We want a robotic lawn mower for people with small gardens who are tired of going round with a trimmer after the robot has finished. It works alone inside a boundary wire and drives itself back to its dock. Plan on 40,000 a year. We make garden power tools and mould most of our own plastics. Two limits to respect: our tool room won't run a mould with more than four side slides, and the assembly line has nowhere to cure wet sealant round a housing.

It has to stay within 750 mm long, 490 wide and 310 high, and under 13.5 kg, because one person carries it by hand. The owner sets the cutting height on the machine, anywhere from 25 to 50 mm. At one end or side at least, it must cut to within 30 mm of its own outer edge. It should climb a 25% slope and travel at 0.35 m/s or more on the level. It runs at 18 V, draws about 20 W while mowing, and mows for 50 minutes on a charge. People leave it out in the rain and hose it down, so IP45.

The dock is our existing one. The mower drives in nose first, and two sprung contacts press upward against it, 116 mm apart and 206 mm above the ground, with 2.2 A between them. Work to EN 50636-2-107. It has to notice a bump from any side and being picked up, the blades must stop within two seconds, and there must be an obvious stop button that works whatever the software is doing. If blades run close to the outer edge, fingers must not reach them.

**Design reasoning**

**1. What the brief asks in newtons**

I size the drive at the mass limit of 13.5 kg, or 132 N. On a 25% slope gravity takes 32 N, and rolling in grass (0.15 of the load) takes 19 N. That is 51 N. At a wheel radius of 120 mm it needs 6.2 N m, or 3.1 N m a wheel. The other hard demands are cutting near the outer edge, two seconds to a stop, and a housing that survives a hose.

**2. Two cutting discs, front drive**

One 220 mm disc that reaches the edge at the tail would have its axis about 310 mm behind the drive axle. The casters sweep a 65 mm radius about swivels at ±136, 263. The distance from there to the disc's axis would be 144 mm, against the 175 needed, so they collide.

I split the work:
- The main disc cuts a 220 mm circle, 130 mm behind the axle. It clears the casters by 15 mm and stands about 106 mm inside the side of the body.
- The edge disc cuts a 132 mm circle, 354 mm behind the axle.

A rear drive axle would crowd the tail, which the edge disc needs. In line with that disc, two wheel motors lying crosswise leave 92 mm between them, and the edge motor's collar is 96 mm across. So the drive goes in front and the casters trail.

**3. Wheels and drive**

Each wheel has a bought brushless gearmotor (169:1) with output bearings and a lip seal.
- Torque: 4.5 N m rated against 3.1 needed. One wheel alone on the slope needs 6.2, within the 7 N m peak.
- Speed: 192°/s × 0.12 m gives 0.40 m/s.

The shaft is 12 mm with flats 9 apart. Flats bearing straight on plastic would press at about 38 MPa at peak torque, too much for a load that reverses all day. A sintered steel hub takes the flats instead. Its twelve teeth pass 7 N m / 12 mm = 583 N to the PP-GF30 wheel at about 3.5 MPa. The TPE tyre has two staggered rows of 20 lugs.

**4. One carriage sets both cutting heights**

A swinging arm as long as the 224 mm between the discs would tilt them by 6° over 25 mm of travel. Two separate lifts would have to agree. I put both motors in one PA6-GF30 moulding that slides on two 8 mm rods, with travel from 20 to 55 mm of cut.

The main disc has an idling aluminium skid disc beneath it. A root can lift its rim 170 mm ahead of the rods. Plain bushes 45 mm long would jam (2 × 0.15 × 170 / 45 = 1.1, over 1), so the guides are linear ball bearings.

The carriage only rests on its lift nut, so it can ride up. A Tr10x2 screw has a 4° lead angle and holds by itself. The lift motor's 170 rpm through 18:52 teeth gives 2 mm/s. Its 0.06 N m gives about 120 N at 22% efficiency, against roughly 17 N of carriage.

The rods' upper ends stand in a carrier, one in a round seat and the other in a slot with 0.6 mm of float each way, so moulding scatter in the pitch can't bind them.

**5. Blades, and keeping fingers out**

Three pivoting blades hang on each disc. At 2,300 rpm a 2.5 g blade pulls on its screw with about 13 N. Both long edges are ground, so the disc can run either way.

The edge disc runs in a moulded hood closed below by a cage of twelve 3.5 mm stainless hoops, with gaps of 8 mm at most between them. At the lowest cut the blade screws pass 2.6 mm above the wires. Rearward from the blade circle come 5.4 mm of room, a 3.6 mm hood wall, 8 mm for the shell's movement and a 3 mm shield. That puts the cut about 20 mm from the outer edge.

**6. A dry chassis without wet sealant**

A tub and lid in PP-GF30 meet on a 4 mm foam cord in a 2.8 mm groove, squeezed 30%, with 17 screws at most 112 mm apart. Moulded EPDM bellows close the floor round the two moving motor cups. O-rings seal the cutter motors, switch, breather and charging socket.

**7. A floating shell that feels**

Switches behind a bumper would feel only the front. The whole shell stands on four rubber posts, moves 5 mm each way and rises 6 mm at either end. Three magnets in it act on Hall sensors under the lid, so sensing needs no hole in the lid. The carrying handle is on the chassis, and a lift by it leaves the shell down on its posts. For that the main board has an inertial sensor, which stops the blades at 20° of tilt; a 25% slope is 14°. The tail shield hangs on the shell down to 13 mm above the ground.

The stop key works through the lid in the same way. A hardware latch brakes the wheel and cutter motors and then cuts their supply. The key's two springs ask for about 9 to 14 N.

The skirts swell up to about 39 mm beyond the hollow above them, which a one-piece shell couldn't release. They are separate panels, drawn sideways. The top cover's screw tongues face only four ways, which keeps it to four slides.

**8. Energy and wiring**

The pack holds 18 V × 2 Ah = 36 Wh. Fifty minutes at 20 W takes 17 Wh, which leaves room for heavy grass and ageing. Bronze strips under two wings on the nose meet the dock.

Three loop boards sense the boundary wire. Cutter leads have slack for the height travel. Lid leads have service loops, so the lid can be held 150 mm up while they are plugged in. The battery and switch plugs differ in pitch and can't be swapped.

**Making**

- Shell panels, console, knob and stop key: injection-moulded ASA, for sunlight.
- Tub, lid, wheels, hood and shield: moulded PP-GF30.
- Carriage, carrier and discs: moulded PA6-GF30. The linear bearing seats are bored in one set-up.
- Tyres: TPE moulded over the wheels and caster hubs. Posts: EPDM moulded over their ball studs.
- Wheel and disc hubs: sintered steel, zinc plated.
- Blades, skid disc, cuff plates and cage rails: stamped. Hoops: bent wire, welded into the rails.
- Bought: motors, battery, screen, inertial sensor, bearings, rods, lift screw, switch, seals and standard screws.

**Assembly and service**

1. Fit caster bearings, breather, wheel motors and main switch to the tub.
2. Add bellows and rings, loop boards, rods, lift screw, carriage and carrier.
3. Add main board and battery, lay the cord, plug in and screw down the lid.
4. Fit posts, hood, discs, skid disc, cage, casters and wheels.
5. Build the shell complete, connect its charging plug and snap it on.

Four screws release the cage for changing the edge blades. Holes in the skid disc reach the main blade screws.

**Check against the brief**

- Size: met, 680 × 440 × 280 mm against 750 × 490 × 310.
- Mass: met, 12.2 kg against 13.5.
- Cutting height: met, 20 to 55 mm against 25 to 50.
- Cut within 30 mm of the edge: reach met at the tail, about 20 mm at the centre and under 30 over the middle 60 mm. The cut itself is to be tested with the cage's gaps at 4 mm. The sides don't reach, so the mower must present its tail to an edge.
- Speed: met, 0.40 m/s against 0.35.
- 25% slope: torque met, grip to be tested, the run onto it missed at a sharp foot, where the tail grounds. With an estimated two thirds of the weight on the driven wheels, the tyres need a grip of 0.60, and more as weight moves back uphill. If they can't give it, weight has to move forward.
- 20 W: to be tested in grass. 50 minutes: met at that draw.
- IP45: to be tested. The cutter shafts rely on their motors' sealed bearings.
- Dock: met, contacts 116 mm apart at 206 mm. The charging plug and socket bear 4 A against 2.2, but that charges the 2 Ah pack at 1.1 C, which the cells' maker has to confirm. Boundary wire and the drive home: to be tested.
- 40,000 a year: moulding and stamping suit it. The cage's 24 TIG welds make 960,000 a year, and the capacity for them has to be worked out.
- Two-second stop, stop key and EN 50636-2-107: to be tested.
- Fingers at the edge disc: missed. The hoops stand 8 mm apart at most, but beside the two shorter end hoops the cage's corners are open to about 11 mm. At the lowest cut a blade screw passes 3.5 + 2.6 = 6.1 mm above the wires' underside, and ISO 13857 asks for 20 mm behind an 8 mm slot. All gaps must close to 4 mm before release; whether enough grass still gets in has to be tested. Still to be worked out are the form of the cage's ends and corners, and its fastening: the screw heads, 7.6 mm across, go in between the hoops and would no longer pass.
- Bump from any side: missed at the drive wheels and low at the nose, elsewhere to be tested. The shell moves every way, but it is open round the drive wheels, and at the nose it ends 54 mm above the ground. Lower objects pass under it, and those taller than the cutting height meet the blades, which sweep 15 mm beyond the skid disc. Before release, a comb round the main disc's front and sides must keep hands and feet off the blades at every cutting height; its spacing has to be tested, as it may flatten tall grass. Bumps that don't move the shell are left to the main board's inertial sensor; until tests low down and at the wheels show that it feels them, this stays missed.
- Picked up: met when it is lifted by either end of the shell, which takes 40% off that end's sensor, against 20% at most for a full sway. To be tested when it is lifted by the chassis handle. The mower's weight lies about 96 + 186 = 282 mm behind the handle's bar, so it swings nose up, far past the 20° at which the inertial sensor trips. On level ground the cage's last hoop, 416 mm behind the axle and 11.5 mm up, touches down at about 5°, and the mower then tips about it. At 20° the drive wheels are roughly 416 × sin 20° + 108.5 × cos 20° − 120 = 124 mm up, and the test must show whether that is soon enough; if not, the handle needs a switch of its own.
- Four slides: met, the top cover takes four and the tub three.
- No wet sealant round the housing: met with cord, gaskets and O-rings. The screen window is glued to the console, so that bond must be a dry tape or cure off the line.

The model doesn't have the changes needed before release yet: its cage still has the wider gaps, its tail is too low for a sharp foot, and it lacks the comb round the main disc.

The cage stays 11.5 mm above the ground at every cutting height, so it will brush long grass and high spots. Whether it flattens the grass before the cut has to be tested; if so, the cage must rise with the carriage. The tail shield, 13 mm up, ends 152 mm behind the point where the caster wheels touch the ground, so it touches down where the slope changes by more than 13 / 152 = 9%. The cage follows at 11.5 / 128 = 9%. So a sharp foot to a 25% slope grounds the tail, and that may pass for a lift. With the casters where they are, the shield would need about 0.25 × 152 = 38 mm below it and the cage 0.25 × 128 = 32 mm, which the cage can't have under blades set to cut at 25 mm. So the casters must touch the ground within 13 / 0.25 = 52 mm of the shield's end, about 100 mm further back, and still swing clear of the hood. This has to be worked out before release, and the run onto the slope then tested.

design.py (build123d, millimetres) builds the pieces and their assembly, and ends with product, the parts list, where each made piece names the folder of its shop programs. Its other words: bodies: what moves as one, the first standing still; joins: how the copies of a body hold; joints: a tree, each at 0 in the pose drawn; after: joints that move first; holds_by: the pair that keeps a setting, or hand, or load; stops: copies that meet at the end of a range; loops: pins that close a linkage; couples: gears, screws, belts and cables; followers: pushed along until they touch; rolls: how it runs on the floor; springs: their two ends; cables: drawn only; order: each copy with the way it comes from, and how far; show: about six seconds of the product at work; along: threaded on before the wire is fixed; flexes: a piece that bends as the hinge; slings: cloth or cord fast to two bodies; yearly: how many are made in a year; spec: the ratings, loads, sizes and flows of such a product; turn: leaves its place by turning; drives: what moves each axis; unit: two parts of one bought reducer or screw. Part 1 of 4:

FILE: design.py
"""Robotic lawn mower with front drive, a main disc and a rear edge disc. The nose points to -y; the drive axle lies over the origin."""
import math
from bisect import bisect
from functools import cache

from build123d import *


# ---- Screws: thread, pilot, clearance hole, boss
LARGE, MEDIUM, SMALL = (4.2, 3.3, 4.6, 8.6), (3.5, 2.8, 4.0, 7.2), (2.9, 2.3, 3.2, 6.0)
DRAFT = 1.0

# ---- Shell
WALL, COVER_WALL, GAP = 3.0, 2.6, 0.7
# Roof rows: y, crown z, valley x z, ridge x z, outer x z
ROOF = [(-250, 120, 88, 117, 112, 108, 190, 45), (-207, 154, 88, 151, 114, 145, 190, 100), (-180, 173, 86, 168, 118, 167, 190, 131),
        (-157, 188, 85, 181, 122, 185, 190, 158), (-135, 201, 85, 193, 131, 205, 195, 188), (-116, 211, 85, 202, 140, 220, 200, 212),
        (-97, 220, 85, 210, 147, 233, 202, 229), (-73, 229, 84, 219, 153, 245, 200, 240), (-48, 236, 83, 227, 157, 255, 205, 247),
        (-10, 245, 82, 235, 160, 268, 205, 256), (25, 251, 83, 238, 162, 278, 205, 263), (58, 254, 86, 239, 162, 272, 200, 259),
        (93, 253, 89, 239, 159, 258, 199, 241), (128, 248, 92, 239, 152, 243, 195, 220), (160, 244, 95, 238, 144, 230, 189, 200),
        (190, 242, 97, 237, 136, 223, 183, 191), (225, 239, 96, 234, 128, 221, 175, 190), (270, 235, 88, 230, 118, 219, 158, 195),
        (320, 229, 74, 225, 100, 216, 140, 195), (370, 221, 56, 218, 82, 211, 115, 194), (410, 210, 42, 208, 64, 203, 90, 190),
        (460, 180, 40, 178, 60, 172, 85, 160)]
CROWN_BLEND, VALLEY_BLEND, RIDGE_BLEND = 36, 18, 12
# Rim rows, nose to tail: x, y, z of the seam, lean above and below the seam strip, shoulder blend, y of the spine point that it faces
RIM = [(0, -227, 118, 9, 9, 9, -130), (30, -226, 118, 9, 9, 9, -126), (60, -224, 118, 9, 9, 9, -121), (89, -219, 118, 9, 9, 9, -115),
       (117, -209, 121, 9, 9, 8, -108), (145, -195, 124, 9, 9, 8, -100), (171, -179, 127, 10, 10, 8, -92), (190, -166, 128, 11, 11, 8, -85),
       (203, -156, 129, 12, 11, 8, -80), (211, -146, 129, 11, 9, 8, -75), (216, -133, 130, 8, 6, 8, -69), (218, -114, 130, 5, 3, 7, -60),
       (219, -90, 131, 4, 3, 6, -48), (220, -60, 132, 4, 3, 6, -33), (220, -30, 133, 4, 3, 6, -16), (220, 0, 134, 4, 3, 6, 3),
       (220, 30, 135, 4, 3, 6, 24), (220, 60, 136, 4, 3, 6, 47), (219, 90, 138, 5, 3, 7, 72), (217, 118, 140, 8, 3, 8, 96),
       (213, 146, 142, 13, 3, 10, 120), (206, 178, 145, 18, 3, 12, 146), (196, 216, 149, 19, 3, 14, 175), (184, 256, 153, 19, 3, 16, 203),
       (170, 296, 157, 18, 3, 16, 230), (154, 334, 161, 17, 3, 16, 254), (133, 367, 165, 16, 3, 16, 274), (108, 396, 168, 15, 3, 15, 290),
       (83, 416, 170, 14, 3, 13, 303), (56, 429, 171, 14, 3, 11, 313), (28, 435, 172, 14, 3, 10, 322), (0, 437, 172, 14, 3, 10, 330)]
SEAM_STRIP, SKIN_FOOT = 8, 80
# Bumper rows: rim row, chamfer out and down, belly and foot out from the rim
BUMPER = [(0, 6, 12, 13, 10), (3, 6, 11, 13, 10), (5, 6, 10, 9, 5), (7, 6, 8, 5, -1), (9, 4, 6, 1, -5), (11, 1, 4, -1, -3), (13, 1, 4, -1, -3)]
BUMPER_BELLY_Z, BUMPER_FOOT_Z = 72, 54
# Skirt rows: rim row, then out and z of the scoop's upper crease, of its valley and of the bulge's crease
SKIRT = [(17, -1, 89, -1, 84, -1, 79), (19, -1, 89, -1, 84, -1, 79), (20, 0, 90, -1, 85, 2, 80), (21, 1, 104, -5, 91, 9, 83), (22, 2, 119, -7, 98, 20, 87),
         (23, 3, 127, -6, 102, 28, 90), (24, 3, 134, -5, 105, 31, 92), (25, 3, 140, -5, 107, 27, 93), (26, 3, 145, -4, 108, 18, 93),
         (27, 2, 149, -4, 109, 9, 93), (28, 2, 151, -3, 109, 4, 92), (31, 2, 152, -3, 109, 1, 92)]
SKIRT_BELLY, SKIRT_FOOT = [(2.5, 0.25), (3, 0.5), (0.5, 0.75), (-6, 1)], 34  # out from the bulge's crease, share of the way down to the foot
FRONT_SEAM = [(89, 118), (171, 127), (230, 130)]  # x, z
REAR_SEAM = [(140, 142), (368, 165), (450, 173)]  # y, z
SKIRT_HEM = [(450, 77, 0), (332, 77, 40), (274, 44, 40), (130, 39, 0), (108, 39, 0)]  # y, z, radius
ARCH = [(-141, 129), (-114, 167), (-89, 200), (-66, 217), (-26, 229), (12, 237), (36, 238), (57, 231), (89, 205), (117, 174), (140, 142)]  # y, z
ARCH_FRONT_FOOT, ARCH_BEVEL = (-118, 52), (7, 1.9)
TAIL_HALF, TAIL_TOP, TAIL_HEM = 84, 187, 77
NOSE_CHIN = [(57, 96), (89, 118)]  # x, z
INSERT_EDGE = [(84, 48, 0), (68, 70, 6)]  # x, z, radius
# Seams on top, right half: x, y, radius
NOSE_EDGE = [(89, -250, 0), (89, -208, 0), (82, -150, 200), (68, -84, 18)]
GLOSS_EDGE = [(140, -187, 300), (188, -158, 8), (203, -104, 80), (200, -73, 5), (177, -48, 6), (179, 20, 6), (202, 50, 6), (198, 120, 300), (183, 190, 150), (157, 270, 6)]
GLOSS_TIP, FINGER_GROOVE = (99, 236, 5), [(151, 281, 4), (99, 250, 5)]
CENTRE_EDGE = [(66, -9, 14), (84, 110, 2), (53, 137, 8)]
PLATE_EDGE = [(66, -74, 9), (61, -22, 9)]
PANEL_MOUTH, PANEL_THROAT = [(60, -22, 14), (84, 126, 40), (58, 226, 16)], [(42, -2, 8), (68, 128, 30), (46, 209, 10)]
PANEL = Plane((0, 170, 220), (1, 0, 0), (0, math.sin(math.radians(6)), math.cos(math.radians(6))))
LIP_Z, MOUTH_Z = 3, 27
NOSE = Plane((0, -165, 211), (1, 0, 0), (0, -math.sin(math.radians(8)), math.cos(math.radians(8))))
HUMP_HALF, HUMP_FRONT, HUMP_BACK, HUMP_LEAN, HUMP_FRONT_LEAN, HUMP_ROUND, HUMP_COVE = 48, -39, 95, 8, 18, 6, 4
WING_HALF, WING_SPAN, WING_TOP, WING_THICK = 61, (-31, 28), -1.5, 3.0
WING_SCREW, WING_TAB = (41, 2), 7
NOSE_BACK = 81.5  # the rear edge stands square to the hump here, for the gate
STRIP, STRIP_THICK, STRIP_TAIL, STRIP_LEG_X = (6.5, 46), 0.6, 9, 53.1
WING_SEAT = -11.0  # the holder's tab lies under its boss here
WELL_DEPTH, WELL_FLOOR = 16, 3
CREST = (164, 28, 272.2)  # a flat for the sprue, under the gloss cover
GLOSS_WELLS, CENTRE_WELLS = [(138, -138), (128, -25), (140, 85), (128, 243)], [(45, 15), (50, 105)]
PLATE_WELLS, NOSE_WELLS = [(38, -48)], [(66, -122), (72, -186)]
SKIRT_SCREWS, TAIL_SCREW = [(177, 175, 132), (143, 315, 148), (97, 383, 156)], (58, 413, 176)  # tongue faces
BUMPER_SCREWS, INSERT_SCREW = [(106, -197, 108), (182, -155, 116)], (45, -222, 80)
TONGUE, TONGUE_WIDTH, EAR_WIDTH = 2.8, 18, 13
TONGUE_RIB, TONGUE_RIB_DEPTHS = 1.8, (10, 8, 4, 4, 8, 8)  # skirts, tail, bumper
CORNER_SCREW, TAB_SPAN, TAB_WALL, TAB_RIB_DEPTH = (79, 407.5, 88), (-4.5, 35), 1.8, 6  # on the face of the skirt's tab; the tab's ends along x from there
BUMPER_RIB, BUMPER_RIB_EDGE = (260, 1.4), (-212, 89)  # length and thickness of its free edge; y, z
POSTS, POST_SCREW_PITCH, SOCKET_PITCH = [(142, -92), (135, 200)], 48, 28
BACKING_FOOT = 141  # beside the nose, the wall behind the gloss cover's recess ends here in a flat
POST_FOOT, POST_SPIGOT = (4, 14), (7, 3.5)  # thickness and width of the foot, which the cup squeezes by an eighth as it seats on the spigots
POST_CUP_HEIGHT, POST_CUP_WALL = 38, 3
POST_HEIGHT, BALL_D, BALL_Z, STUD_NECK, STUD_SHANK, SOCKET_FLANGE = 24, 13, 195.5, 7, 7, 3
SHELL_MAGNETS = [(-75, -60, 199), (75, -60, 199), (-82, 165, 213)]  # for a collision, a raised nose and a raised tail
POST_BEND, POST_SWAY, SHELL_LIFT = 11, 10, 6  # height of the bend and its angle: the shell floats 5 each way against 50 N, and either end rises in its sockets when it is lifted
LEAD_CLIP, TERMINAL = 1.2, 0.8  # thickness of each under its screw
WAVE_WASHER = (3.2, 7, 0.5)  # DIN 137, pressed flat: it keeps a terminal on its strip as the plastic under them settles
# The shield under the tail: its plan (x, y, radius), and the front edge and the raised rim of its cheeks (y, z, radius)
SHIELD, SHIELD_SPAN = [(96, 380, 0), (93.5, 418.5, 18), (49, 436.5, 40), (17, 440, 60)], (13, 76.5)
SHIELD_EDGE, SHIELD_RIM = [(418, 0, 0), (409, 62, 9), (394, 64, 0)], [(394, 69, 0), (414, 67, 12), (423, 0, 0)]
SHIELD_WINDOW, SHIELD_COLUMNS, SHIELD_ROWS = (7, 7), range(-60, 61, 12), (26, 39.5, 53)
SHIELD_SCREWS, SHIELD_SHELF = [(52, 415, 86), (52, 415, 126)], 2.5  # on the tail panel's bosses

# ---- Drive wheels: z runs outward from the wheel's inner face
AXLE_Z, WHEEL_X, WHEEL_WIDTH, WHEEL_WALL = 120, 171, 31, 3.6
RIM_R, TYRE_R, LUG_R, LUGS, LUG_SIZE = 110, 114.5, 120, 20, (5, 11)
SPOKES, SPOKE_R, SPOKE_ANGLE, NOTCH_R, NOTCH_ANGLE = 6, 98, 12, 86, 19
RING_WIDTH, RING_THICK, PAD_R, STRIP_WIDTH, STRIP_START = 7, 4, 106, 16, 43.2
DISH = [(35, 24.5), (98, 35)]  # r, z
CAP_R, CAP_TOP, SLOT_SPAN, SLOT_WIDTH, SCOOP_R = 35, 35, (38, 87), 19, 56
HOOKS, HOOK_R, HOOK_SIZE, BARB = 3, 41.9, (2.2, 8), 0.8
SHAFT_D, SHAFT_FLATS, HUB_SPAN = 12, 9, (-3, 15)
WHEEL_HUB_D, HUB_TEETH, HUB_TEETH_R, HUB_TEETH_SPAN = 18, 12, (11, 13), (3, 10)
MOTOR_D, MOTOR_LENGTH, FLANGE, FLANGE_SPAN, FLANGE_PITCH = 42, 108, 56, (-17, -9), 42
GASKET_RING, GASKET, GASKET_GAP = (42.5, 50), 1.5, 1.2  # the flange seats on its four bosses

# ---- Chassis
TUB = [(112, -145, 28), (112, -52, 13), (140, -40, 13), (140, 40, 13), (112, 52, 13), (112, 170, 24), (86, 215, 24), (86, 340, 40), (70, 385, 30), (28, 410, 22)]
FLOOR_Z, RIM_Z, TUB_WALL, RIM_OUT, RIM_THICK = 85, 155, 4.0, 7, 5.5
CORD_D, CORD_OFFSET, GROOVE = 4, 1.5, (5.4, 2.8)
LID_SCREWS = [(45, -157), (124, -126), (133, -56), (133, 56), (124, 130), (98, 238), (98, 325), (66, 401)]
LID_PILOT, PILOT_PIN, LID_NOTCH = (124, 92), (5, 16), (88, 10, 9)  # the notches over the main board: x, depth, mouth
LID_FRONT, LID_TOP, LID_DRAFT = [(-160, 164), (20, 209)], -15, 3
FRONT_PAD = [(95, -126, 0), (160, -126, 12), (160, -58, 12), (95, -58, 0)]
OUTRIGGER = [(60, 160, 0), (154, 166, 14), (155, 283, 20), (60, 310, 0)]
HANDLE, HANDLE_GRIP, HANDLE_SPAN = (140, 51), (16, 20), (91, 104)  # width and reach; width of the arms and of the bar; z
SWITCH, SWITCH_D, SWITCH_SEAL, SWITCH_HEIGHT = (-67, -98), 19, (19, 1.5), 36
BREATHER, FILTER_SIZE, FILTER_SEAL, BREATHER_PITCH, BREATHER_CAP = (0, -153, 120), (20, 2), (17, 1.5), 36, 3
CHARGE_SOCKET, CHARGE_SEAT, CHARGE_SEAL = (0, -70, 190), 3.5, (8, 1.5)  # M8 panel socket, IEC 61076-2-104
BATTERY, BATTERY_Y, STRAP_PITCH = (96, 70, 22), -68, 116
MAIN_BOARD, BOARD, BOARD_RIBS = (190, 70), 1.6, [(27, 147), (56, 147)]  # ribs behind the plugs: x, top
MAIN_BOARD_PLACE = Plane((0, -128, 126), (-1, 0, 0), (0, 1, 0))
INERTIAL_SENSOR, INERTIAL_X = (3, 2.5, 0.9), 50  # on the main board, clear of its plugs
LOOP_BOARD, LOOP_PITCH, LOOP_PLACES = (50, 22), 42, [(-93, -84, -90), (93, -84, 90), (-6, 268, -90)]  # x, y, angle
LOOP_COIL, LOOP_SOCKET = (0, 6), (-11, 7.5)
HALL_BOARD, HALL_PITCH, STANDOFF, HALL_SOCKET = (36, 20), 28, 9, (0, 6.5)
HALL_CHIP_Y, HALL_DEPTH, HALL_OFFSET = -3.5, 11, 10  # the boards lie this deep under the lid, and the collision sensor this far behind its magnet
# The main board's plugs: x, z in the mower
PLUGS = {"right wheel": (-70, 152), "main disc": (-42, 152), "battery": (-15, 152), "charge": (12, 152), "edge disc": (42, 152), "left wheel": (70, 152),
         "right loop": (-86, 142), "collision": (-70, 142), "tail": (-56, 142), "home": (-42, 142), "stop": (42, 142), "rear loop": (56, 142), "nose": (70, 142), "left loop": (86, 142),
         "switch": (-13.5, 140), "display": (16, 139), "lift": (18, 116)}
CLIPS, LID_CLIPS, CUP_CLIPS = [(92, 75), (92, 150), (58, 262)], [(88, 100), (68, 228)], [(17, 178), (17, 275)]

# ---- Casters
CASTER, CASTER_R, CASTER_WIDTH, CASTER_HUB_R, TRAIL = (136, 263), 40, 38, 33, 25
STEM_D, STEM_TOP, STEM_KNEE, STEM_SIDE, STEM_BEND, STEM_END = 10, 160, 90, 33, 12, -21
CASTER_BEARING, CASTER_BOSS_Z, CASTER_SEAT = (10, 19, 5), 108, 17  # 6800
CIRCLIP_GROOVE, CIRCLIP = (9.6, 1.1), 1.0  # DIN 471 for a 10 mm shaft

# ---- Cutters, drawn at 40 mm of cutting height
MAIN_Y, EDGE_Y, CUT, CUT_RANGE = 130, 354, 40, (20, 55)
MAIN_CIRCLE, EDGE_CIRCLE, MAIN_DISC_D, EDGE_DISC_D, BLADES = 220, 132, 190, 102, 3
BLADE, BLADE_EYE, BLADE_BEVEL, SHOULDER, BLADE_HEAD = (35, 18, 0.6), 9, 20, (6, 1.2), (10, 2.4)
DISC_WALL, DISC_SEAT, HUB_SCREW_R = 3.5, 50, 13
HUB_FLANGE, HUB_BOSS, HUB_SPIGOT, CUTTER_SHAFT, CUTTER_FLAT = (36, 5), (14, 61), (12, 42), 8, 3.2
MOTOR_FACE, MOTOR_SCREW_R, MAIN_MOTOR, EDGE_MOTOR, MOTOR_SEAL = 66, 15, (56, 40), (42, 42), (37, 1.5)
SKID_Z, SKID_THICK, SKID_SCREW_R, SKID_BEARING = 35, 2, 18, (8, 22, 7)  # 608
CUP_R, EDGE_CUP_R, CUP_FLOOR, CUP_TOP, CUP_WALL = 34, 25.5, 62, 146, 3.5
BEAM_HALF, BEAM_RIB_X, BEAM_FOOT, BEAM_BRACE = 25, 22, (114, 125), 132  # the ribs' foot at the guides and over the collars, and the foot of the braces between them
BELLOWS_WALL, BELLOWS_SLANTS, FOLD, FOLD_GAPS, BEAD = 1.5, 9, 12, (2.5, 4), (1, 0.3)  # the folds' gaps to cup and collar; the bead that seals each end
COLLAR_Z, CLAMP_RING, RING_SCREWS, CUFF, CUFF_PLATE = 95, (3, 6.5), {CUP_R: (6, 0), EDGE_CUP_R: (4, 45)}, 4, 1.5  # count of each ring's screws, and the angle of the first
LIFT_Y, ROD_X, ROD_D, ROD_SPAN = 205, 52, 8, (80, 180)
ROD_FLOAT = 0.6  # each way along x, for the second rod in the carrier's slot
BUSH, BUSH_BORE, SLEEVE_SPAN, LIFT_NUT = (15, 45), 14.94, (110, 157), (17, 15)  # LM8LUU and its press seat; the nut across flats and high
LEGS, LEG_Z, CARRIER_DECK, CARRIER_Z, CARRIER_WALL, CARRIER_DEPTH = (66, 30), 106, (154, 100), 172, 3.5, 8
MODULE, WHEEL_TEETH, PINION_TEETH, GEAR_SPAN, PINION_ANGLE = 1.5, 52, 18, (182, 189), 55
LEAD, SCREW_D, SCREW_TIP, SCREW_PIVOT, LIFT_BEARING_Z = 2, 10, 116.5, (6, 7), 174
LIFT_MOTOR, LIFT_SHAFT, LIFT_SCREW_X, HOME = (25, 64), (4, 12, 8), 8.5, (-6, 240)  # the shaft: diameter, length, length of its flat
KEEPER, KEEPER_X = (3.2, 9, 0.8), 14.3  # ISO 7093 washers over the lift bearing

# ---- Guard of the edge disc, about its axis
WIRE_D, WIRE_BEND, WIRE_FOOT, HOOP_PITCH, HOOPS = 3.5, 7, 11.5, 11.5, 10
HOOP_HALF, END_HOOP_HALF, END_HOOP_Y = 74, 48, 62
GUARD_SPAN, GUARD_ROOF, GUARD_WALL, GUARD_TABS = (13, 66), 3, 3.6, [(-29, 28, 13), (-0.5 * HOOP_PITCH, 12, 45), (1.5 * HOOP_PITCH, 12, 45)]  # tabs: y, width, foot
CAGE, RAIL_THICK, RAIL_BORE, RAIL_END, RAIL_SCREW = [(78.4, 55, 5), (46, 67.7, 20), (16, 71, 40)], 2, 68.5, 42, (64, 46)
GUARD_HALF, GUARD_BORE, GUARD_SCREWS = 67, 54, [(63, 10), (45, -45)]

# ---- Control panel, in the panel's plane
CONSOLE, CONSOLE_FOOT, BULKHEAD = [(50, -10, 10), (74, 128, 30), (51, 217, 10)], -14, 151
CONSOLE_SCREWS, DISPLAY_SCREWS = [(45, 14), (55, 80), (58, 142)], [(37, 70), (37, 136)]  # all inside the gasket
KNOB_SEAL, GLAND_DEPTH, GLAND_LEAD_IN = (7, 1.5), 2.1, (1, 20, 0.3)  # the lead-in's length, angle and edge radius, to ISO 3601-2
WINDOW, WINDOW_THICK = [(35, 7, 5), (46, 128, 8), (23, 150, 6)], 2
SCREEN, SCREEN_Y, DISPLAY_BOARD, DISPLAY_Y, DISPLAY_Z = (69, 50, 3.5), 36, (82, 136), 75, -10
START_Y, START_KEY, START_GAP, KNOB_Y, KNOB = 77, (44, 13), 0.3, 112, (38, 28, 16)
STOP_Y, STOP_KEY, STOP_TRAVEL, STOP_SPRING_X = 175, (86, 36, 11), 5, 26
STOP_SPRING = (0.7, 9, 7, 32)  # wire, outside, coils, free length
RIBBON_HOLE, START_SWITCH = (0, 131, 30, 16), (6, 4.3)
ENCODER_LUGS = (11.2, 2.8, 1.5)  # Alps EC11: their pitch and slots

GEAR_CENTRES, CUPS = MODULE * (WHEEL_TEETH + PINION_TEETH) / 2, {MAIN_Y: CUP_R, EDGE_Y: EDGE_CUP_R}
FLOOR_TOP, LOW_STOP, RING_Z = FLOOR_Z + TUB_WALL, SLEEVE_SPAN[0] - (CUT - CUT_RANGE[0]), COLLAR_Z + BELLOWS_WALL
NUT_SEAT, BUSH_SEAT, SOCKET_Z = SLEEVE_SPAN[1] - CUP_WALL, SLEEVE_SPAN[1] - BUSH[1] - 0.5, BALL_Z + BALL_D / 2
UP, DOWN = Vector(0, 0, 1), Vector(0, 0, -1)
LOW = (Align.CENTER, Align.CENTER, Align.MIN)


# ---------------------------------------------------------------- Shared features
def slope(degrees):
    return math.tan(math.radians(degrees))


def polar(r, degrees):
    return r * math.cos(math.radians(degrees)), r * math.sin(math.radians(degrees))


def pairs(places):
    """Each place and its mirror image."""
    return [(side * p[0], *p[1:]) for p in places for side in (1, -1)]


def both(half):
    """A whole outline from its +x half."""
    return [*half, *((-p[0], *p[1:]) for p in reversed(half))]


def outline(corners, grow=0.0, plane=Plane.XY):
    """A face from corners (x, y, radius), moved out all round by grow."""
    if sum(a[0] * b[1] - b[0] * a[1] for a, b in zip(corners, [*corners[1:], corners[0]])) < 0:
        corners = corners[::-1]
    points, runs = [Vector(c[0], c[1]) for c in corners], []
    for k, corner in enumerate(corners):
        come, go = (points[k] - points[k - 1]).normalized(), (points[(k + 1) % len(points)] - points[k]).normalized()
        turn = math.atan2(come.cross(go).Z, come.dot(go))
        out = (come + go).normalized().cross(UP)
        tip = points[k] + out * (grow / math.cos(turn / 2))
        r = corner[2] + math.copysign(1, turn) * grow if corner[2:] and corner[2] else 0
        leg = max(r, 0) * abs(math.tan(turn / 2))
        runs.append((tip - come * leg, tip - out * math.copysign(r / math.cos(turn / 2) - r, turn), tip + go * leg) if leg > 0.01 else (tip,))
    edges = []
    for run, following in zip(runs, [*runs[1:], runs[0]]):
        edges += [*([Edge.make_three_point_arc(*run)] if run[1:] else []), Edge.make_line(run[-1], following[0])]
    return plane.location * Face(Wire(edges))


def oblong(width, length, radius, x=0.0, y=0.0):
    return [(x + i * width / 2, y + j * length / 2, radius) for i, j in ((1, -1), (1, 1), (-1, 1), (-1, -1))]


def prism(corners, start, end, grow=0.0, draft=0.0, plane=Plane.XY):
    """The outline drawn from start to end; a positive draft narrows it on the way."""
    if not draft:
        return Solid.extrude(outline(corners, grow, plane.offset(start)), plane.z_dir * (end - start))
    ends = ((start, grow), (end, grow - abs(end - start) * slope(draft)))
    return Solid.make_loft([outline(corners, g, plane.offset(z)).outer_wire() for z, g in ends], ruled=True)


def peg(at, d, length, way=UP, draft=DRAFT):
    """A round boss, pin or hole of diameter d at its start; a positive draft widens it on the way."""
    plane = Plane(at, z_dir=way)
    return Solid.make_cone(d / 2, d / 2 + length * slope(draft), length, plane) if draft else Solid.make_cylinder(d / 2, length, plane)


def pilot(at, screw, depth, way=UP):
    return peg(at, screw[1], depth, way, -0.6)


def rib(start, end, root, tip, thick):
    """A drafted rib between two points of the plan, thick at its tip."""
    run = Vector(*end) - Vector(*start)
    plane = Plane((Vector(*start) + Vector(*end)) / 2, run, UP)
    return prism(oblong(run.length, thick, 0), tip, root, draft=-0.6, plane=plane)


def turned(profile):
    """A solid of revolution about z from corners (r, z, radius)."""
    return Solid.revolve(outline(profile, plane=Plane.XZ), 360, Axis.Z)


def flatted(d, flat, start, end, sides=1, draft=0.0):
    """A shaft or bore with one or two flats, flat from its axis; a positive draft widens it from start to end."""
    back = -flat if sides == 2 else -d
    return peg((0, 0, start), d, abs(end - start), UP if end > start else DOWN, draft) & prism([(flat, -d), (flat, d), (back, d), (back, -d)], start, end, draft=-draft)


def eased(rows, at, keys=None):
    """The row at a place between the given rows, on smooth curves through them."""
    keys = keys or [r[0] for r in rows]
    k = min(max(bisect(keys, at) - 1, 0), len(rows) - 2)
    h, t = keys[k + 1] - keys[k], (at - keys[k]) / (keys[k + 1] - keys[k])
    near = [(max(i - 1, 0), min(i + 1, len(rows) - 1)) for i in (k, k + 1)]
    rates = [[(b - a) / (keys[j] - keys[i]) for a, b in zip(rows[i], rows[j])] for i, j in near]
    return [(1 + 2 * t) * (1 - t) ** 2 * a + t * (1 - t) ** 2 * h * p + t * t * (3 - 2 * t) * b + t * t * (t - 1) * h * q for a, b, p, q in zip(rows[k], rows[k + 1], *rates)]


def along(points, at):
    """The height of a polyline, level before its first point."""
    k = min(max(bisect([p[0] for p in points], at) - 1, 0), len(points) - 2)
    (a, u), (b, v) = points[k:k + 2]
    return u + (v - u) * max(at - a, 0) / (b - a)


def ramp(u, blend):
    return 0 if u < -blend else u if u > blend else (u + blend) ** 2 / (4 * blend)


# ---------------------------------------------------------------- The skin
FRONT_VIEW, SIDE_VIEW = Plane.XZ, Plane.YZ  # x, z toward the nose; y, z toward +x


def roof_z(x, y, depth=0.0):
    """Height of the roof, or of the surface that lies depth under it."""
    if depth:
        return roof_z(x, y) - depth * math.hypot(1, (roof_z(x + 3, y) - roof_z(x - 3, y)) / 6, (roof_z(x, y + 3) - roof_z(x, y - 3)) / 6)
    _, crown, vx, vz, rx, rz, ox, oz = eased(ROOF, y)
    deck, flank, wing = (vz - crown) / (vx - CROWN_BLEND), (rz - vz) / (rx - vx), (oz - rz) / (ox - rx)
    return crown + deck * ramp(abs(x) - CROWN_BLEND, CROWN_BLEND) + (flank - deck) * ramp(abs(x) - vx, VALLEY_BLEND) + (wing - flank) * ramp(abs(x) - rx, RIDGE_BLEND)


def rim_at(k):
    """The rim's row at place k, and the way square out from it."""
    rows = [(-RIM[1][0], *RIM[1][1:6], 2 * RIM[0][6] - RIM[1][6]), *RIM, (-RIM[-2][0], *RIM[-2][1:6], 2 * RIM[-1][6] - RIM[-2][6])]
    row, before, after = (eased(rows, k + d, range(-1, len(RIM) + 1)) for d in (0, -0.3, 0.3))
    return row, Vector(after[1] - before[1], before[0] - after[0]).normalized()


def wall_inset(row, z):
    """How far the leaning side wall stands inside the rim at height z."""
    _, _, seam, lean, tuck, _, _ = row
    return (z - seam) * slope(tuck) + ramp(z - seam - SEAM_STRIP, 4) * (slope(lean) - slope(tuck))


def skin_line(k, depth):
    """Points from the spine over the roof and the shoulder, and down the wall."""
    row, square = rim_at(k)
    spine, blend = Vector(0, row[6]), row[5] - 0.45 * depth
    reach, way = (Vector(*row[:2]) - spine).length, (Vector(*row[:2]) - spine).normalized()
    at = lambda s, z: spine + way * s + UP * z
    top = lambda s: roof_z(way.X * s, spine.Y + way.Y * s, depth)
    wall = lambda z: reach - (depth * math.hypot(1, slope(row[3])) + wall_inset(row, z)) / square.dot(way)
    corner = reach
    for _ in range(16):
        corner = (corner + wall(top(corner))) / 2
    start, end = corner - blend / math.hypot(1, (top(corner) - top(corner - blend)) / blend), top(corner) - blend
    roof = [at(s, top(s)) for s in (start * (9 * i / 30 - (i / 30) ** 6) / 8 for i in range(31))]
    shoulder = [roof[-1] * (1 - t) ** 2 + at(corner, top(corner)) * 2 * t * (1 - t) + at(wall(end), end) * t * t for t in (i / 7 for i in range(1, 7))]
    return [*roof, *shoulder, *(at(wall(z), z) for z in (end + (SKIN_FOOT - end) * (0.3 * i / 12 + 0.7 * (i / 12) ** 2) for i in range(13)))]


@cache
def skin(depth=0.0):
    """The upper body as one solid, or what lies depth inside it."""
    half = Face.make_surface_from_array_of_points([skin_line(i / 3, depth) for i in range(3 * len(RIM) - 2)], tol=0.2, min_deg=3, max_deg=3)
    faces = [half, half.mirror(Plane.YZ)]
    return Solid(Shell([*faces, Face(Wire([f.edges().sort_by(Axis.Z)[0] for f in faces]))]))


def hollowed(outer, room):
    """The wall between a body and its room, which both stand on the skin's foot."""
    feet = [body.faces().sort_by(Axis.Z)[0] for body in (outer, room)]
    walls = [f for body, foot in zip((outer, room), feet) for f in body.faces() if not f.is_same(foot)]
    return Solid(Shell([*walls, Face(feet[0].outer_wire(), [feet[1].outer_wire()])]))


def band(places, profile, depth, smooth=1):
    """A lower body, ruled between its crease lines, and smooth through the last few. profile gives (out from the rim, z) of each line from the top down; the places run out from the centre line."""
    rails = []
    for k in places:
        row, square = rim_at(k)
        points = [Vector(*p) for p in profile(k, row)]
        inward = [(b - a).normalized().cross(UP) for a, b in zip(points, points[1:])]
        shifts = [Vector(1 / inward[0].X, 0), *((a + b) / (1 + a.dot(b)) for a, b in zip(inward, inward[1:])), Vector(1 / inward[-1].X, 0)]
        points = [p + s * depth for p, s in zip(points, shifts)]
        rails.append([Vector(*row[:2]) + square * p.X + UP * p.Y for p in points])
    wires = []
    for half in zip(*rails):
        line = [*(Vector(-p.X, p.Y, p.Z) for p in half[:0:-1]), *half]
        crease = Edge.make_spline(line, parameters=list(range(len(line))))
        wires.append(Wire([crease, Edge.make_line(line[-1], line[0])]))
    faces = [*Shell.make_loft(wires[:-smooth], ruled=True).faces(), *Shell.make_loft(wires[-smooth - 1:]).faces()]
    return Solid(Shell([*faces, Face(wires[0]), Face(wires[-1])]))


@cache
def bumper_body(depth=0.0):
    def profile(k, row):
        _, out, drop, belly, foot = eased(BUMPER, k)
        top = along([NOSE_CHIN[0], *FRONT_SEAM], row[0])
        edge = -wall_inset(row, top)
        return [(edge - out / 3, 145), (edge - out / 3, top + drop / 3), (edge + out, top - drop), (belly, BUMPER_BELLY_Z), (foot - 1, BUMPER_FOOT_Z - 10)]

    return band([i / 3 for i in range(39 if depth else 37)], profile, depth)


@cache
def skirt_body(depth=0.0):
    def profile(k, row):
        _, *creases = eased(SKIRT, k)
        knee = row[2] + SEAM_STRIP
        belly = [(creases[4] + out, creases[5] + share * (SKIRT_FOOT - creases[5])) for out, share in SKIRT_BELLY]
        return [(-wall_inset(row, 200), 200), (-SEAM_STRIP * slope(row[4]), knee), *zip(creases[::2], creases[1::2]), *belly]

    return band([len(RIM) - 1 - i / 2 for i in range(29 if depth else 27)], profile, depth, len(SKIRT_BELLY))


def side_x(y, z):
    """Where the side wall stands."""
    row = eased(RIM[7:23], y, [r[1] for r in RIM[7:23]])
    return row[0] - wall_inset(row, z)


def arch_cut(side):
    """The wheel opening, with the bevel round its edge."""
    width, deep = ARCH_BEVEL
    edge = [Vector(0, y, z) for y, z in ARCH]
    outward = [Vector(1, 0, 0).cross(edge[min(k + 1, len(edge) - 1)] - edge[max(k - 1, 0)]).normalized() for k in range(len(edge))]
    flared = [p + n * width * 1.5 for p, n in zip(edge, outward)]
    rings = [[(150, p) for p in edge], [(side_x(p.Y, p.Z) - deep, p) for p in edge], [(side_x(p.Y, p.Z) + deep / 2, p) for p in flared], [(240, p) for p in flared]]
    wires = []
    for ring in rings:
        line = [Vector(side * x, p.Y, p.Z) for x, p in ring]
        feet = [Vector(p.X, p.Y, SKIN_FOOT - 10) for p in (line[-1], line[0])]
        wires.append(Wire([Edge.make_spline(line, parameters=list(range(len(line)))), *Wire.make_polygon([line[-1], *feet, line[0]], close=False).edges()]))
    return Solid.make_loft(wires, ruled=True)


def seat(x, y, way=UP):
    """Where a cover's boss stands in its well."""
    return Vector(x, y, roof_z(x, y)) - way * WELL_DEPTH


def wells():
    return [*((seat(x, y), UP) for x, y in pairs(GLOSS_WELLS + CENTRE_WELLS + PLATE_WELLS)), *((seat(x, y, NOSE.z_dir), NOSE.z_dir) for x, y in pairs(NOSE_WELLS))]


def tongues():
    """Each screw that holds a lower panel: its place on the top cover's tongue, and the way out."""
    return [*((Vector(p), Vector(math.copysign(1, p[0]), 0, 0)) for p in pairs(SKIRT_SCREWS)), *((Vector(p), Vector(0, math.copysign(1, p[1]), 0)) for p in pairs([TAIL_SCREW, *BUMPER_SCREWS]))]


# Each panel is cut from the skin. Its form: the outer body, the room inside it, and the edge that it is kept within, or for the top cover what is cut away.
@cache
def top_cover_form():
    recess = both([NOSE_EDGE[0], (*NOSE_EDGE[1][:2], 0), *GLOSS_EDGE[:-1], (*GLOSS_EDGE[-1][:2], 0), *FINGER_GROOVE, (*CENTRE_EDGE[1][:2], 0), CENTRE_EDGE[2]])
    with BuildPart() as outer:
        add(skin())
        add(prism(recess, 100, 300, GAP / 2) - skin(WALL), mode=Mode.SUBTRACT)
    with BuildPart() as room:
        add(skin(WALL))
        backing = prism(recess, BACKING_FOOT, 300, WALL) + prism(both([NOSE_EDGE[0], (NOSE_EDGE[0][0], 0, 0)]), 104, BACKING_FOOT, WALL)
        add(backing - skin(2 * WALL), mode=Mode.SUBTRACT)
        add(panel_funnel(WALL + 0.6, LIP_Z), mode=Mode.SUBTRACT)
        add([peg(at - way * WELL_FLOOR, 14.5, 26, way, 10 if way.Y else DRAFT) for at, way in wells()], mode=Mode.SUBTRACT)
        add(tongue_plates(), mode=Mode.SUBTRACT)
        # Bosses for the post sockets, tied by webs, and for the magnets
        screws = [(x, y + s * SOCKET_PITCH / 2, SOCKET_Z) for x, y in pairs(POSTS) for s in (1, -1)]
        rests = [(x, y, SOCKET_Z) for x, y in pairs(POSTS)]
        add([peg(at, MEDIUM[3], 50) for at in screws + rests] + [peg(at, 14, 40, draft=0.6) for at in SHELL_MAGNETS], mode=Mode.SUBTRACT)
        add([rib((x - dx, y - dy), (x + dx, y + dy), z + 50, z + 1, TONGUE_RIB) for x, y, z in rests for dx, dy in ((0, SOCKET_PITCH / 2), (10, 0))], mode=Mode.SUBTRACT)
        add([pilot(at, MEDIUM, roof_z(*at[:2], 2 * WALL) - SOCKET_Z - 1.2) for at in screws + rests])
        for at, under in zip(SHELL_MAGNETS, (2 * WALL + 1.5, 2 * WALL + 1.5, WALL + 0.6)):  # the front two stand under the recess
            add([peg(at, 10.2, 5, draft=-0.6), peg(at, 9, roof_z(*at[:2], under) - at[2], draft=-0.6)])
    pockets = [panel_funnel(0, LIP_Z - 1), peg((0, -150, 165), 44, 50), *(peg(at, 20, 5, draft=0) for at in pairs([CREST]))]
    pockets += [peg(at, 9, 28, way, 10 if way.Y else DRAFT).fuse(peg(at - UP * (WELL_FLOOR + 1), MEDIUM[2] + (0.8 if way.Y else 0), 6)) for at, way in wells()]
    rear = [(ARCH[-1][0] - 20, 60), (460, 60), (460, REAR_SEAM[-1][1]), *REAR_SEAM[::-1], (ARCH[-1][0] - 20, REAR_SEAM[0][1])]
    trims = [prism(both([(230, 60), *FRONT_SEAM[::-1]]), 125, 260, GAP / 2, plane=FRONT_VIEW), prism(rear, -240, 240, GAP / 2, plane=SIDE_VIEW),
             arch_cut(1), arch_cut(-1),
             prism(both([(TAIL_HALF, 100, 0), (TAIL_HALF, TAIL_TOP, 5)]), -460, -390, GAP / 2, plane=FRONT_VIEW) & prism(both([(63, 416), (92, 396), (92, 450)]), 90, 200)]
    return outer.part, room.part, pockets, [trim.cut(*tongue_plates(0.3)) for trim in trims]


def panel_funnel(grow, foot):
    """The sloping lip round the control panel."""
    stations = ((PANEL_THROAT, foot), (PANEL_MOUTH, MOUTH_Z), (PANEL_MOUTH, MOUTH_Z + 20))
    return Solid.make_loft([outline(both(edge), grow, PANEL.offset(z)).outer_wire() for edge, z in stations], ruled=True)


def tongue_plates(grow=0.0):
    """Tongues for the lower panels' screws, each a channel that is open inward."""
    depths, half, plates = [d for d in TONGUE_RIB_DEPTHS for _ in (1, -1)], TONGUE_WIDTH / 2, []
    for (at, way), depth in zip(tongues(), depths):
        side = [(0, half), (-TONGUE - depth, half), (-TONGUE - depth, half - TONGUE_RIB), (-TONGUE, half - TONGUE_RIB)]
        plates.append(prism([*side, *((x, -y) for x, y in side[::-1])], -7, 110, grow - 7 * slope(0.5), -0.5, Plane(at, way, UP)))
    return plates


def tongue_holes():
    return [peg(at - way * (TONGUE + 1), MEDIUM[2], TONGUE + 2, way, 0) for at, way in tongues()]


def make_top_cover():
    outer, room, pockets, trims = top_cover_form()
    with BuildPart() as cover:
        add(hollowed(outer, room))
        for trim in trims:
            add(trim, mode=Mode.SUBTRACT)
        add(pockets + tongue_holes(), mode=Mode.SUBTRACT)
    return cover.part


def cover_room(places, way=UP, body=None):
    """The room under a thin cover, less its screw bosses."""
    with BuildPart() as room:
        add(body or skin(COVER_WALL))
        add([peg(seat(x, y, way), MEDIUM[3], 24, way) for x, y in pairs(places)], mode=Mode.SUBTRACT)
        add([pilot(seat(x, y, way), MEDIUM, 12, way) for x, y in pairs(places)])
    return room.part


def gloss_cover_form():
    edge = both([*NOSE_EDGE[:0:-1], *GLOSS_EDGE, GLOSS_TIP, (*CENTRE_EDGE[1][:2], 0), CENTRE_EDGE[0]])
    return skin(), cover_room(GLOSS_WELLS), prism(edge, 120, 300, -GAP / 2) - prism(both(PLATE_EDGE), 120, 300, GAP / 4)


def centre_cover_form():
    return skin(), cover_room(CENTRE_WELLS), prism(both(CENTRE_EDGE), 120, 300, -GAP / 2)


def name_plate_form():
    return skin(), cover_room(PLATE_WELLS), prism(both(PLATE_EDGE), 120, 300, -GAP / 4)


def cut_from(form, lower=False):
    """A panel: the wall between the form's body and its room, inside its edge."""
    outer, room, edge = form
    with BuildPart() as panel:
        add(edge - room if lower else hollowed(outer, room))
        add(outer if lower else edge, mode=Mode.INTERSECT)
    return panel.part


def make_gloss_cover():
    return cut_from(gloss_cover_form())


def make_centre_cover():
    return cut_from(centre_cover_form())


def make_name_plate():
    return cut_from(name_plate_form())


def hump(depth):
    """The contact hump, in the mower's frame."""
    with BuildPart() as body:
        for down, back in ((80, HUMP_BACK), (depth, HUMP_BACK - 5)):
            half, front = HUMP_HALF + down * slope(HUMP_LEAN) - depth, HUMP_FRONT - down * slope(HUMP_FRONT_LEAN) + depth
            with BuildSketch(Plane.XY.offset(-down)):
                Polygon(*both([(half, front), (half, back)]), align=None)
        loft(ruled=True)
        fillet([e for e in body.edges() if e.center().Z > -75 and e.center().Y < HUMP_BACK - 20], HUMP_ROUND - depth)
    return NOSE.location * body.part


def wing_windows():
    """Openings in the hump's sides for the contact holders' tabs."""
    return [prism(oblong(2 * WING_TAB + 0.6, WING_THICK + STRIP_THICK + 0.6, 0, WING_SCREW[1], WING_SEAT - (WING_THICK + STRIP_THICK) / 2), s * (HUMP_HALF - 4), s * (HUMP_HALF + 60), plane=SIDE_VIEW) for s in (1, -1)]


@cache
def nose_cover_form():
    with BuildPart() as room:
        add(cover_room(NOSE_WELLS, NOSE.z_dir, skin(COVER_WALL).fuse(hump(COVER_WALL))))
        bosses = [NOSE.from_local_coords((x, y, WING_SEAT)) for x, y in pairs([WING_SCREW])]
        add([peg(at, SMALL[3], -WING_SEAT, NOSE.z_dir) for at in bosses], mode=Mode.SUBTRACT)
        add([pilot(at, SMALL, -WING_SEAT - 2, NOSE.z_dir) for at in bosses])
    chin = both([*NOSE_CHIN, (120, NOSE_CHIN[1][1] + 21), (120, 260)])
    with BuildPart() as outer:
        add([skin(), hump(0)])
        fillet([e for e in outer.edges() if 1 < abs((e @ 0.5).X) < 70 and abs((e @ 0.5).Z - roof_z(*tuple(e @ 0.5)[:2])) < 0.3], HUMP_COVE)
    edge = prism(both(NOSE_EDGE), 85, 300, -GAP / 2) & prism(chin, 60, 260, -GAP / 2, plane=FRONT_VIEW)
    return outer.part, room.part, edge & prism(oblong(300, 2 * NOSE_BACK, 0), -200, 100, plane=NOSE)


def make_nose_cover():
    """In the nose's frame."""
    with BuildPart() as nose:
        add(NOSE.to_local_coords(cut_from(nose_cover_form())))
        add(wing_windows(), mode=Mode.SUBTRACT)
    return nose.part


def make_contact_holder(side=1):
    """In the nose's frame: a cheek on the hump's side, the wing over the contact, and a tab that reaches inside."""
    (front, back), (screw_x, screw_y), sideways = WING_SPAN, WING_SCREW, Vector(1, 0, 0)
    cheek = Plane((HUMP_HALF, 0, 0), (0, 1, 0), (1, 0, slope(HUMP_LEAN)))
    wing = [(HUMP_HALF + 1, front + 0.1, back - 0.1, 0), (WING_HALF, front + 8, back - 0.25, 0.12)]
    with BuildPart() as holder:
        extrude(outline([(front, WING_TOP + 0.2, 0), (front - 13.5, -44.4, 3), (back + 8, -9.8, 2), (back, WING_TOP + 0.2, 0)], plane=cheek), 2.2, sideways)
        extrude(outline([(front - 8.5, -41.2, 0), (back + 3, -11.2, 0), (back + 2, -7.8, 0), (front - 8.5, -37.3, 0)], plane=cheek), 4.5, cheek.z_dir, taper=10)
        add(Solid.make_loft([outline(oblong(y1 - y0, WING_THICK - 2 * less, 0, (y0 + y1) / 2, WING_TOP - WING_THICK / 2), plane=SIDE_VIEW.offset(x)).outer_wire() for x, y0, y1, less in wing], ruled=True))
        # A slit for the strip, and the tab
        add(prism(oblong(STRIP_TAIL + 0.6, 1.3, 0, screw_y, WING_SEAT - WING_THICK - 0.65), HUMP_HALF, HUMP_HALF + 8, plane=SIDE_VIEW), mode=Mode.SUBTRACT)
        add(prism(oblong(2 * WING_TAB, WING_THICK, 0, screw_y, WING_SEAT - WING_THICK / 2), screw_x - 5, HUMP_HALF + 2.5, -9 * slope(0.55), -0.55, SIDE_VIEW))
        with BuildSketch(Plane.XY.offset(WING_SEAT)):
            with Locations((WING_SCREW[0] - 5, WING_SCREW[1])):
                SlotCenterToCenter(10, SMALL[2])
        extrude(amount=-WING_THICK, mode=Mode.SUBTRACT)
        if side < 0:
            mirror(about=Plane.YZ, mode=Mode.REPLACE)
    return holder.part


def make_contact_strip():
    """A blade under the wing, and a cranked tail that the holder's screw clamps inside the hump. Bends have a radius of two thicknesses."""
    t, top, low, leg, tip = STRIP_THICK, WING_TOP - WING_THICK, WING_SEAT - WING_THICK, STRIP_LEG_X, WING_HALF + 0.4
    crank = [(tip, top, 0), (leg, top, 3 * t), (leg, low, 2 * t), (WING_SCREW[0] - 5, low, 0), (WING_SCREW[0] - 5, low - t, 0), (leg + t, low - t, 3 * t), (leg + t, top - t, 2 * t), (tip, top - t, 0)]
    with BuildPart() as strip:
        add(prism(crank, -STRIP_TAIL / 2, STRIP_TAIL / 2, plane=FRONT_VIEW))
        add(prism(oblong(*STRIP, 0.5, tip - STRIP[0] / 2), top, top - t))
        add(peg((WING_SCREW[0], 0, low), SMALL[2], t, DOWN, 0), mode=Mode.SUBTRACT)
    return strip.part


def panel_room(body, screws):
    """The room behind a lower panel, less its screw bosses, which are cored down to the wall."""
    with BuildPart() as room:
        add(body)
        add([peg(at, MEDIUM[3], 34, way) - pilot(at, MEDIUM, 34, way) for at, way in screws], mode=Mode.SUBTRACT)
    return room.part

def insert_screws():
    return [(Vector(p), Vector(0, -1, 0)) for p in pairs([INSERT_SCREW])]


def bumper_form():
    # The edge is drafted toward the rear, so its corners are raised by as much as the draft lowers them where they lie
    seam = [(x, z + back * slope(0.6)) for (x, z), back in zip(FRONT_SEAM, (26, 66, 130))]
    face = both([(230, BUMPER_FOOT_Z), *seam[::-1], NOSE_CHIN[0]])
    with BuildPart() as edge:
        add(prism(face, 245, 100, -GAP / 2, 0.6, FRONT_VIEW))
        add(prism(both(INSERT_EDGE), 270, 200, GAP / 2, plane=FRONT_VIEW), mode=Mode.SUBTRACT)
        add(prism([(ARCH[0][0] - 3, 140), (ARCH_FRONT_FOOT[0] + 3, 42), (-90, 42), (-90, 140)], -240, 240, plane=SIDE_VIEW), mode=Mode.SUBTRACT)
    # A level rib carries a bump across the bridge over the insert
    back, level = BUMPER_RIB_EDGE
    brace = prism(oblong(*BUMPER_RIB, 0, 0, level), -back, 245, draft=-0.6, plane=FRONT_VIEW)
    return bumper_body(), panel_room(bumper_body(WALL), [t for t in tongues() if t[1].Y < 0] + insert_screws()).cut(brace), edge.part


def make_bumper():
    return cut_from(bumper_form(), lower=True)


def lower_insert_form():
    """With a shelf and an ear for each screw."""
    (x, y, z), top = INSERT_SCREW, INSERT_EDGE[1][1] - GAP / 2
    with BuildPart() as ears:
        for s in (1, -1):
            ends = ((237, 15, top - 3, top - 0.1), (-y - TONGUE, 14.4, top - 2.7, top + 0.2))
            add(Solid.make_loft([outline(oblong(wide, z1 - z0, 0, s * x, (z0 + z1) / 2), plane=FRONT_VIEW.offset(out)).outer_wire() for out, wide, z0, z1 in ends], ruled=True))
            add(prism(oblong(EAR_WIDTH, z + 7 - top, 0, s * x, (z + 5 + top) / 2), -y, -y - TONGUE, plane=FRONT_VIEW))
        add([peg(at, MEDIUM[2], TONGUE, -way, 0) for at, way in insert_screws()], mode=Mode.SUBTRACT)
    edge = prism(both(INSERT_EDGE), 260, 210, -GAP / 2, plane=FRONT_VIEW) & prism(oblong(200, 600, 0), BUMPER_FOOT_Z + GAP / 2, 100)
    return bumper_body(), bumper_body(WALL), edge, ears.part


def make_lower_insert():
    *form, ears = lower_insert_form()
    with BuildPart() as insert:
        add(cut_from(form, lower=True))
        add(ears)
    return insert.part


def corner_screws():
    return [(Vector(p), Vector(0, 1, 0)) for p in pairs([CORNER_SCREW])]


def skirt_tab():
    """A channel that backs the tail panel's lower corner. The screw's slot is open toward its tip, so it needs no slide."""
    (at, way), (tip, root), half, r = corner_screws()[0], TAB_SPAN, EAR_WIDTH / 2, MEDIUM[2] / 2
    side = [(-TAB_WALL, half), (TAB_RIB_DEPTH, half), (TAB_RIB_DEPTH, half - TAB_WALL), (0, half - TAB_WALL)]
    mouth = [(0, r), (2 * tip, r - 2 * tip * slope(DRAFT))]
    with BuildPart() as tab:
        add(prism([*side, *((y, -z) for y, z in side[::-1])], tip, root, tip * slope(0.6), -0.6, Plane(at, way, (1, 0, 0))))
        add([peg(at + way, 2 * r, TAB_WALL + 2, -way, 0), prism([*mouth, *((x, -z) for x, z in mouth[::-1])], -1, TAB_WALL + 1, plane=Plane(at, (1, 0, 0), -way))], mode=Mode.SUBTRACT)
    return tab.part


def skirt_form():
    edge, tab = prism([*REAR_SEAM, *SKIRT_HEM], TAIL_HALF + GAP / 2, 240, -GAP / 2, plane=SIDE_VIEW), skirt_tab()
    return skirt_body(), panel_room(skirt_body(WALL), [t for t in tongues() if t[1].X > 0]).cut(tab), edge.fuse(tab)


@cache
def make_skirt(side=1):
    with BuildPart() as skirt:
        add(make_skirt() if side < 0 else cut_from(skirt_form(), lower=True))
        if side < 0:
            mirror(about=Plane.YZ, mode=Mode.REPLACE)
    return skirt.part


def shield_screws():
    return [(Vector(p), Vector(0, 1, 0)) for p in pairs(SHIELD_SCREWS)]


def tail_panel_form():
    edge = prism(both([(TAIL_HALF, TAIL_HEM, 0), (TAIL_HALF, TAIL_TOP, 5)]), -460, -390, -GAP / 2, plane=FRONT_VIEW)
    return skirt_body(), panel_room(skirt_body(WALL), [t for t in tongues() if t[1].Y > 0] + shield_screws() + corner_screws()), edge


def make_tail_panel():
    return cut_from(tail_panel_form(), lower=True)


def shield_slab(foot, top):
    """All between two heights at the shield's rear face, opening toward the nose."""
    return prism(oblong(300, top - foot, 0, 0, (foot + top) / 2), -SHIELD[-1][1], -SHIELD[0][1], draft=-0.6, plane=FRONT_VIEW)


def shield_front():
    """All that lies ahead of the cheeks' edge."""
    return prism([*SHIELD_EDGE, (SHIELD_EDGE[-1][0], 200, 0), (350, 200, 0), (350, 0, 0)], -150, 150, plane=SIDE_VIEW)


def make_tail_shield():
    """It hangs on the floating shell, clear of the guard, so that whatever the tail meets down to the grass is felt as a collision."""
    (foot, top), (x, y, z), half = SHIELD_SPAN, SHIELD_SCREWS[-1], EAR_WIDTH / 2 + 0.5
    with BuildPart() as shield:
        add(prism(both(SHIELD), 0, 100))
        add(prism(both(SHIELD), 0, 100, 1.5) & prism(SHIELD_EDGE + SHIELD_RIM, -150, 150, plane=SIDE_VIEW))
        add(shield_slab(foot, top), mode=Mode.INTERSECT)
        # A shelf along the top carries two ribbed ears
        shelf = prism(both([(100, 450), (100, y - TONGUE), (x - half - 1, y - TONGUE), (30, y + 6), (12, y + 16)]), 0, 100) - shield_slab(0, top - SHIELD_SHELF)
        add(prism(both(SHIELD), 0, 100, -WALL) - shelf, mode=Mode.SUBTRACT)
        add(shield_front(), mode=Mode.SUBTRACT)
        for s in (1, -1):
            add(prism(oblong(2 * half, z + 8 - top, 0, s * x, (z + 6 + top) / 2), TONGUE - y, -y, plane=FRONT_VIEW))
            add([prism(oblong(2, z + 8 - top, 0, s * x + side * (half - 1), (z + 6 + top) / 2), -y, -y - 5, draft=DRAFT, plane=FRONT_VIEW) for side in (1, -1)])
        add([peg(at, MEDIUM[2], TONGUE, -way, 0) for at, way in shield_screws()], mode=Mode.SUBTRACT)
        add([prism(oblong(*SHIELD_WINDOW, 1, column, row), -y, -y - 30, -0.3, -DRAFT, FRONT_VIEW) for column in SHIELD_COLUMNS for row in SHIELD_ROWS], mode=Mode.SUBTRACT)
    return shield.part


def make_terminal():
    """Crimped ring terminal for M3; it hangs under z = 0."""
    with BuildPart() as terminal:
        with BuildSketch():
            Circle(3.2)
            Rectangle(7, 3.4, align=(Align.MAX, Align.CENTER))
            Circle(SMALL[2] / 2, mode=Mode.SUBTRACT)
        extrude(amount=-TERMINAL)
        add(peg((-6, 0, -1.9), 3.6, 7, (-1, 0, 0), 0))
    return terminal.part


def make_lead_clip():
    """P-clip for the shell's lead; it hangs under z = 0."""
    with BuildPart() as clip:
        add(prism(oblong(15, 10, 0, -2.5), 0, -LEAD_CLIP))
        add(peg((-10, -5, -3.5), 6.6, 10, (0, 1, 0), 0))
        add([peg((-10, -5, -3.5), 4.5, 10, (0, 1, 0), 0), peg((0, 0, 0), MEDIUM[2], LEAD_CLIP, DOWN, 0)], mode=Mode.SUBTRACT)
    return clip.part


# ---------------------------------------------------------------- Drive wheels
def star():
    """The wheel cover's edge: six spoke ends with a notch between each two."""
    corners = []
    for k in range(SPOKES):
        a, step = k * 360 / SPOKES, 360 / SPOKES
        corners += [(*polar(SPOKE_R, a - SPOKE_ANGLE), 0), (*polar(SPOKE_R + 2.2, a), 90), (*polar(SPOKE_R, a + SPOKE_ANGLE), 0), (*polar(NOTCH_R, a + NOTCH_ANGLE), 0), (*polar(NOTCH_R, a + step - NOTCH_ANGLE), 0)]
    return corners


def round_z(shape, count, start=0.0):
    return [Rot(0, 0, start + k * 360 / count) * shape for k in range(count)]


def hook_face():
    """The outer face of a cover hook, from under the slot's window down to the barb."""
    return [(HOOK_R - 0.25, 21), (HOOK_R, -0.1)]


def hub_teeth():
    """The outline of the wheel hub's toothed flange."""
    (root, tip), step = HUB_TEETH_R, 360 / HUB_TEETH
    return [(*polar(r, (k + share) * step), 0.5) for k in range(HUB_TEETH) for r, share in ((root, -0.3), (tip, -0.18), (tip, 0.18), (root, 0.3))]


def hub_bore(start, end):
    return flatted(SHAFT_D + 0.05, SHAFT_FLATS / 2 + 0.03, start, end, 2)


def wheel_hub_body():
    return peg((0, 0, HUB_SPAN[0]), WHEEL_HUB_D, HUB_SPAN[1] - HUB_SPAN[0], draft=0).fuse(prism(hub_teeth(), *HUB_TEETH_SPAN))


def make_wheel_hub():
    """Steel, moulded into the wheel: it takes the shaft's flats and the nut's load, and its teeth pass the torque on."""
    with BuildPart() as hub:
        add(wheel_hub_body())
        add(hub_bore(*HUB_SPAN), mode=Mode.SUBTRACT)
    return hub.part


def make_wheel():
    w, rim_top = WHEEL_WALL, RIM_R - WHEEL_WIDTH * slope(DRAFT)
    with BuildPart() as wheel:
        add(turned([(0, 0), (RIM_R, 0), (rim_top, WHEEL_WIDTH), (0, WHEEL_WIDTH)]))
        add(turned([(0, w), (RIM_R - w - 0.8, w), (rim_top - w + 0.6, WHEEL_WIDTH), (0, WHEEL_WIDTH)]), mode=Mode.SUBTRACT)
        # An island under each notch of the ring, cored from behind, and a rib out to each
        island = [(NOTCH_R + 0.5, -16, 0), (RIM_R - 9, -38, 0), (RIM_R - 1.5, -13, 0), (RIM_R - 1.5, 13, 0), (RIM_R - 9, 38, 0), (NOTCH_R + 0.5, 16, 0)]
        add(round_z(prism(island, WHEEL_WIDTH, 1, draft=-0.6), SPOKES, 30))
        add(round_z(prism(island, 0, WHEEL_WIDTH - w, -2.8, 0.6), SPOKES, 30), mode=Mode.SUBTRACT)
        add(round_z(rib((HUB_TEETH_R[1], 0), (NOTCH_R + 1.5, 0), w - 1, 12, 2.4), SPOKES, 30))
        add(peg((0, 0, sum(HUB_TEETH_SPAN)), 2 * HUB_TEETH_R[1] + 6, sum(HUB_TEETH_SPAN), DOWN))
        add(wheel_hub_body(), mode=Mode.SUBTRACT)
        add(round_z(prism(oblong(HOOK_SIZE[0] + 2.2, HOOK_SIZE[1] + 1, 0, HOOK_R - HOOK_SIZE[0] / 2 - 0.9), 0, w, draft=-DRAFT), HOOKS), mode=Mode.SUBTRACT)
    return wheel.part


def make_tyre():
    rim_top, middle = RIM_R - WHEEL_WIDTH * slope(DRAFT), WHEEL_WIDTH / 2
    thick, wide = LUG_SIZE
    with BuildPart() as tyre:
        add(turned([(RIM_R, 0), (TYRE_R - 1.4, 0), (TYRE_R - 0.4, 1), (TYRE_R, middle), (TYRE_R - 0.4, WHEEL_WIDTH - 1), (TYRE_R - 1.4, WHEEL_WIDTH), (rim_top, WHEEL_WIDTH)]))
        # Two rows of lugs, staggered
        lug = [(TYRE_R - 2, -thick / 2 - 0.8), (LUG_R, -thick / 2 + 0.5), (LUG_R, thick / 2 - 0.5), (TYRE_R - 2, thick / 2 + 0.8)]
        add(round_z(prism(lug, middle, middle + wide, draft=0.6), LUGS, -90))
        add(round_z(prism(lug, middle, middle - wide, draft=0.6), LUGS, -90 + 180 / LUGS))
    return tyre.part


def spoke_plane():
    """On the dished face, x along a spoke, with its origin over the axis."""
    (r0, z0), (r1, z1) = DISH
    rise = (z1 - z0) / (r1 - r0)
    return Plane((0, 0, z0 - r0 * rise), (1, 0, rise), (-rise, 0, 1))
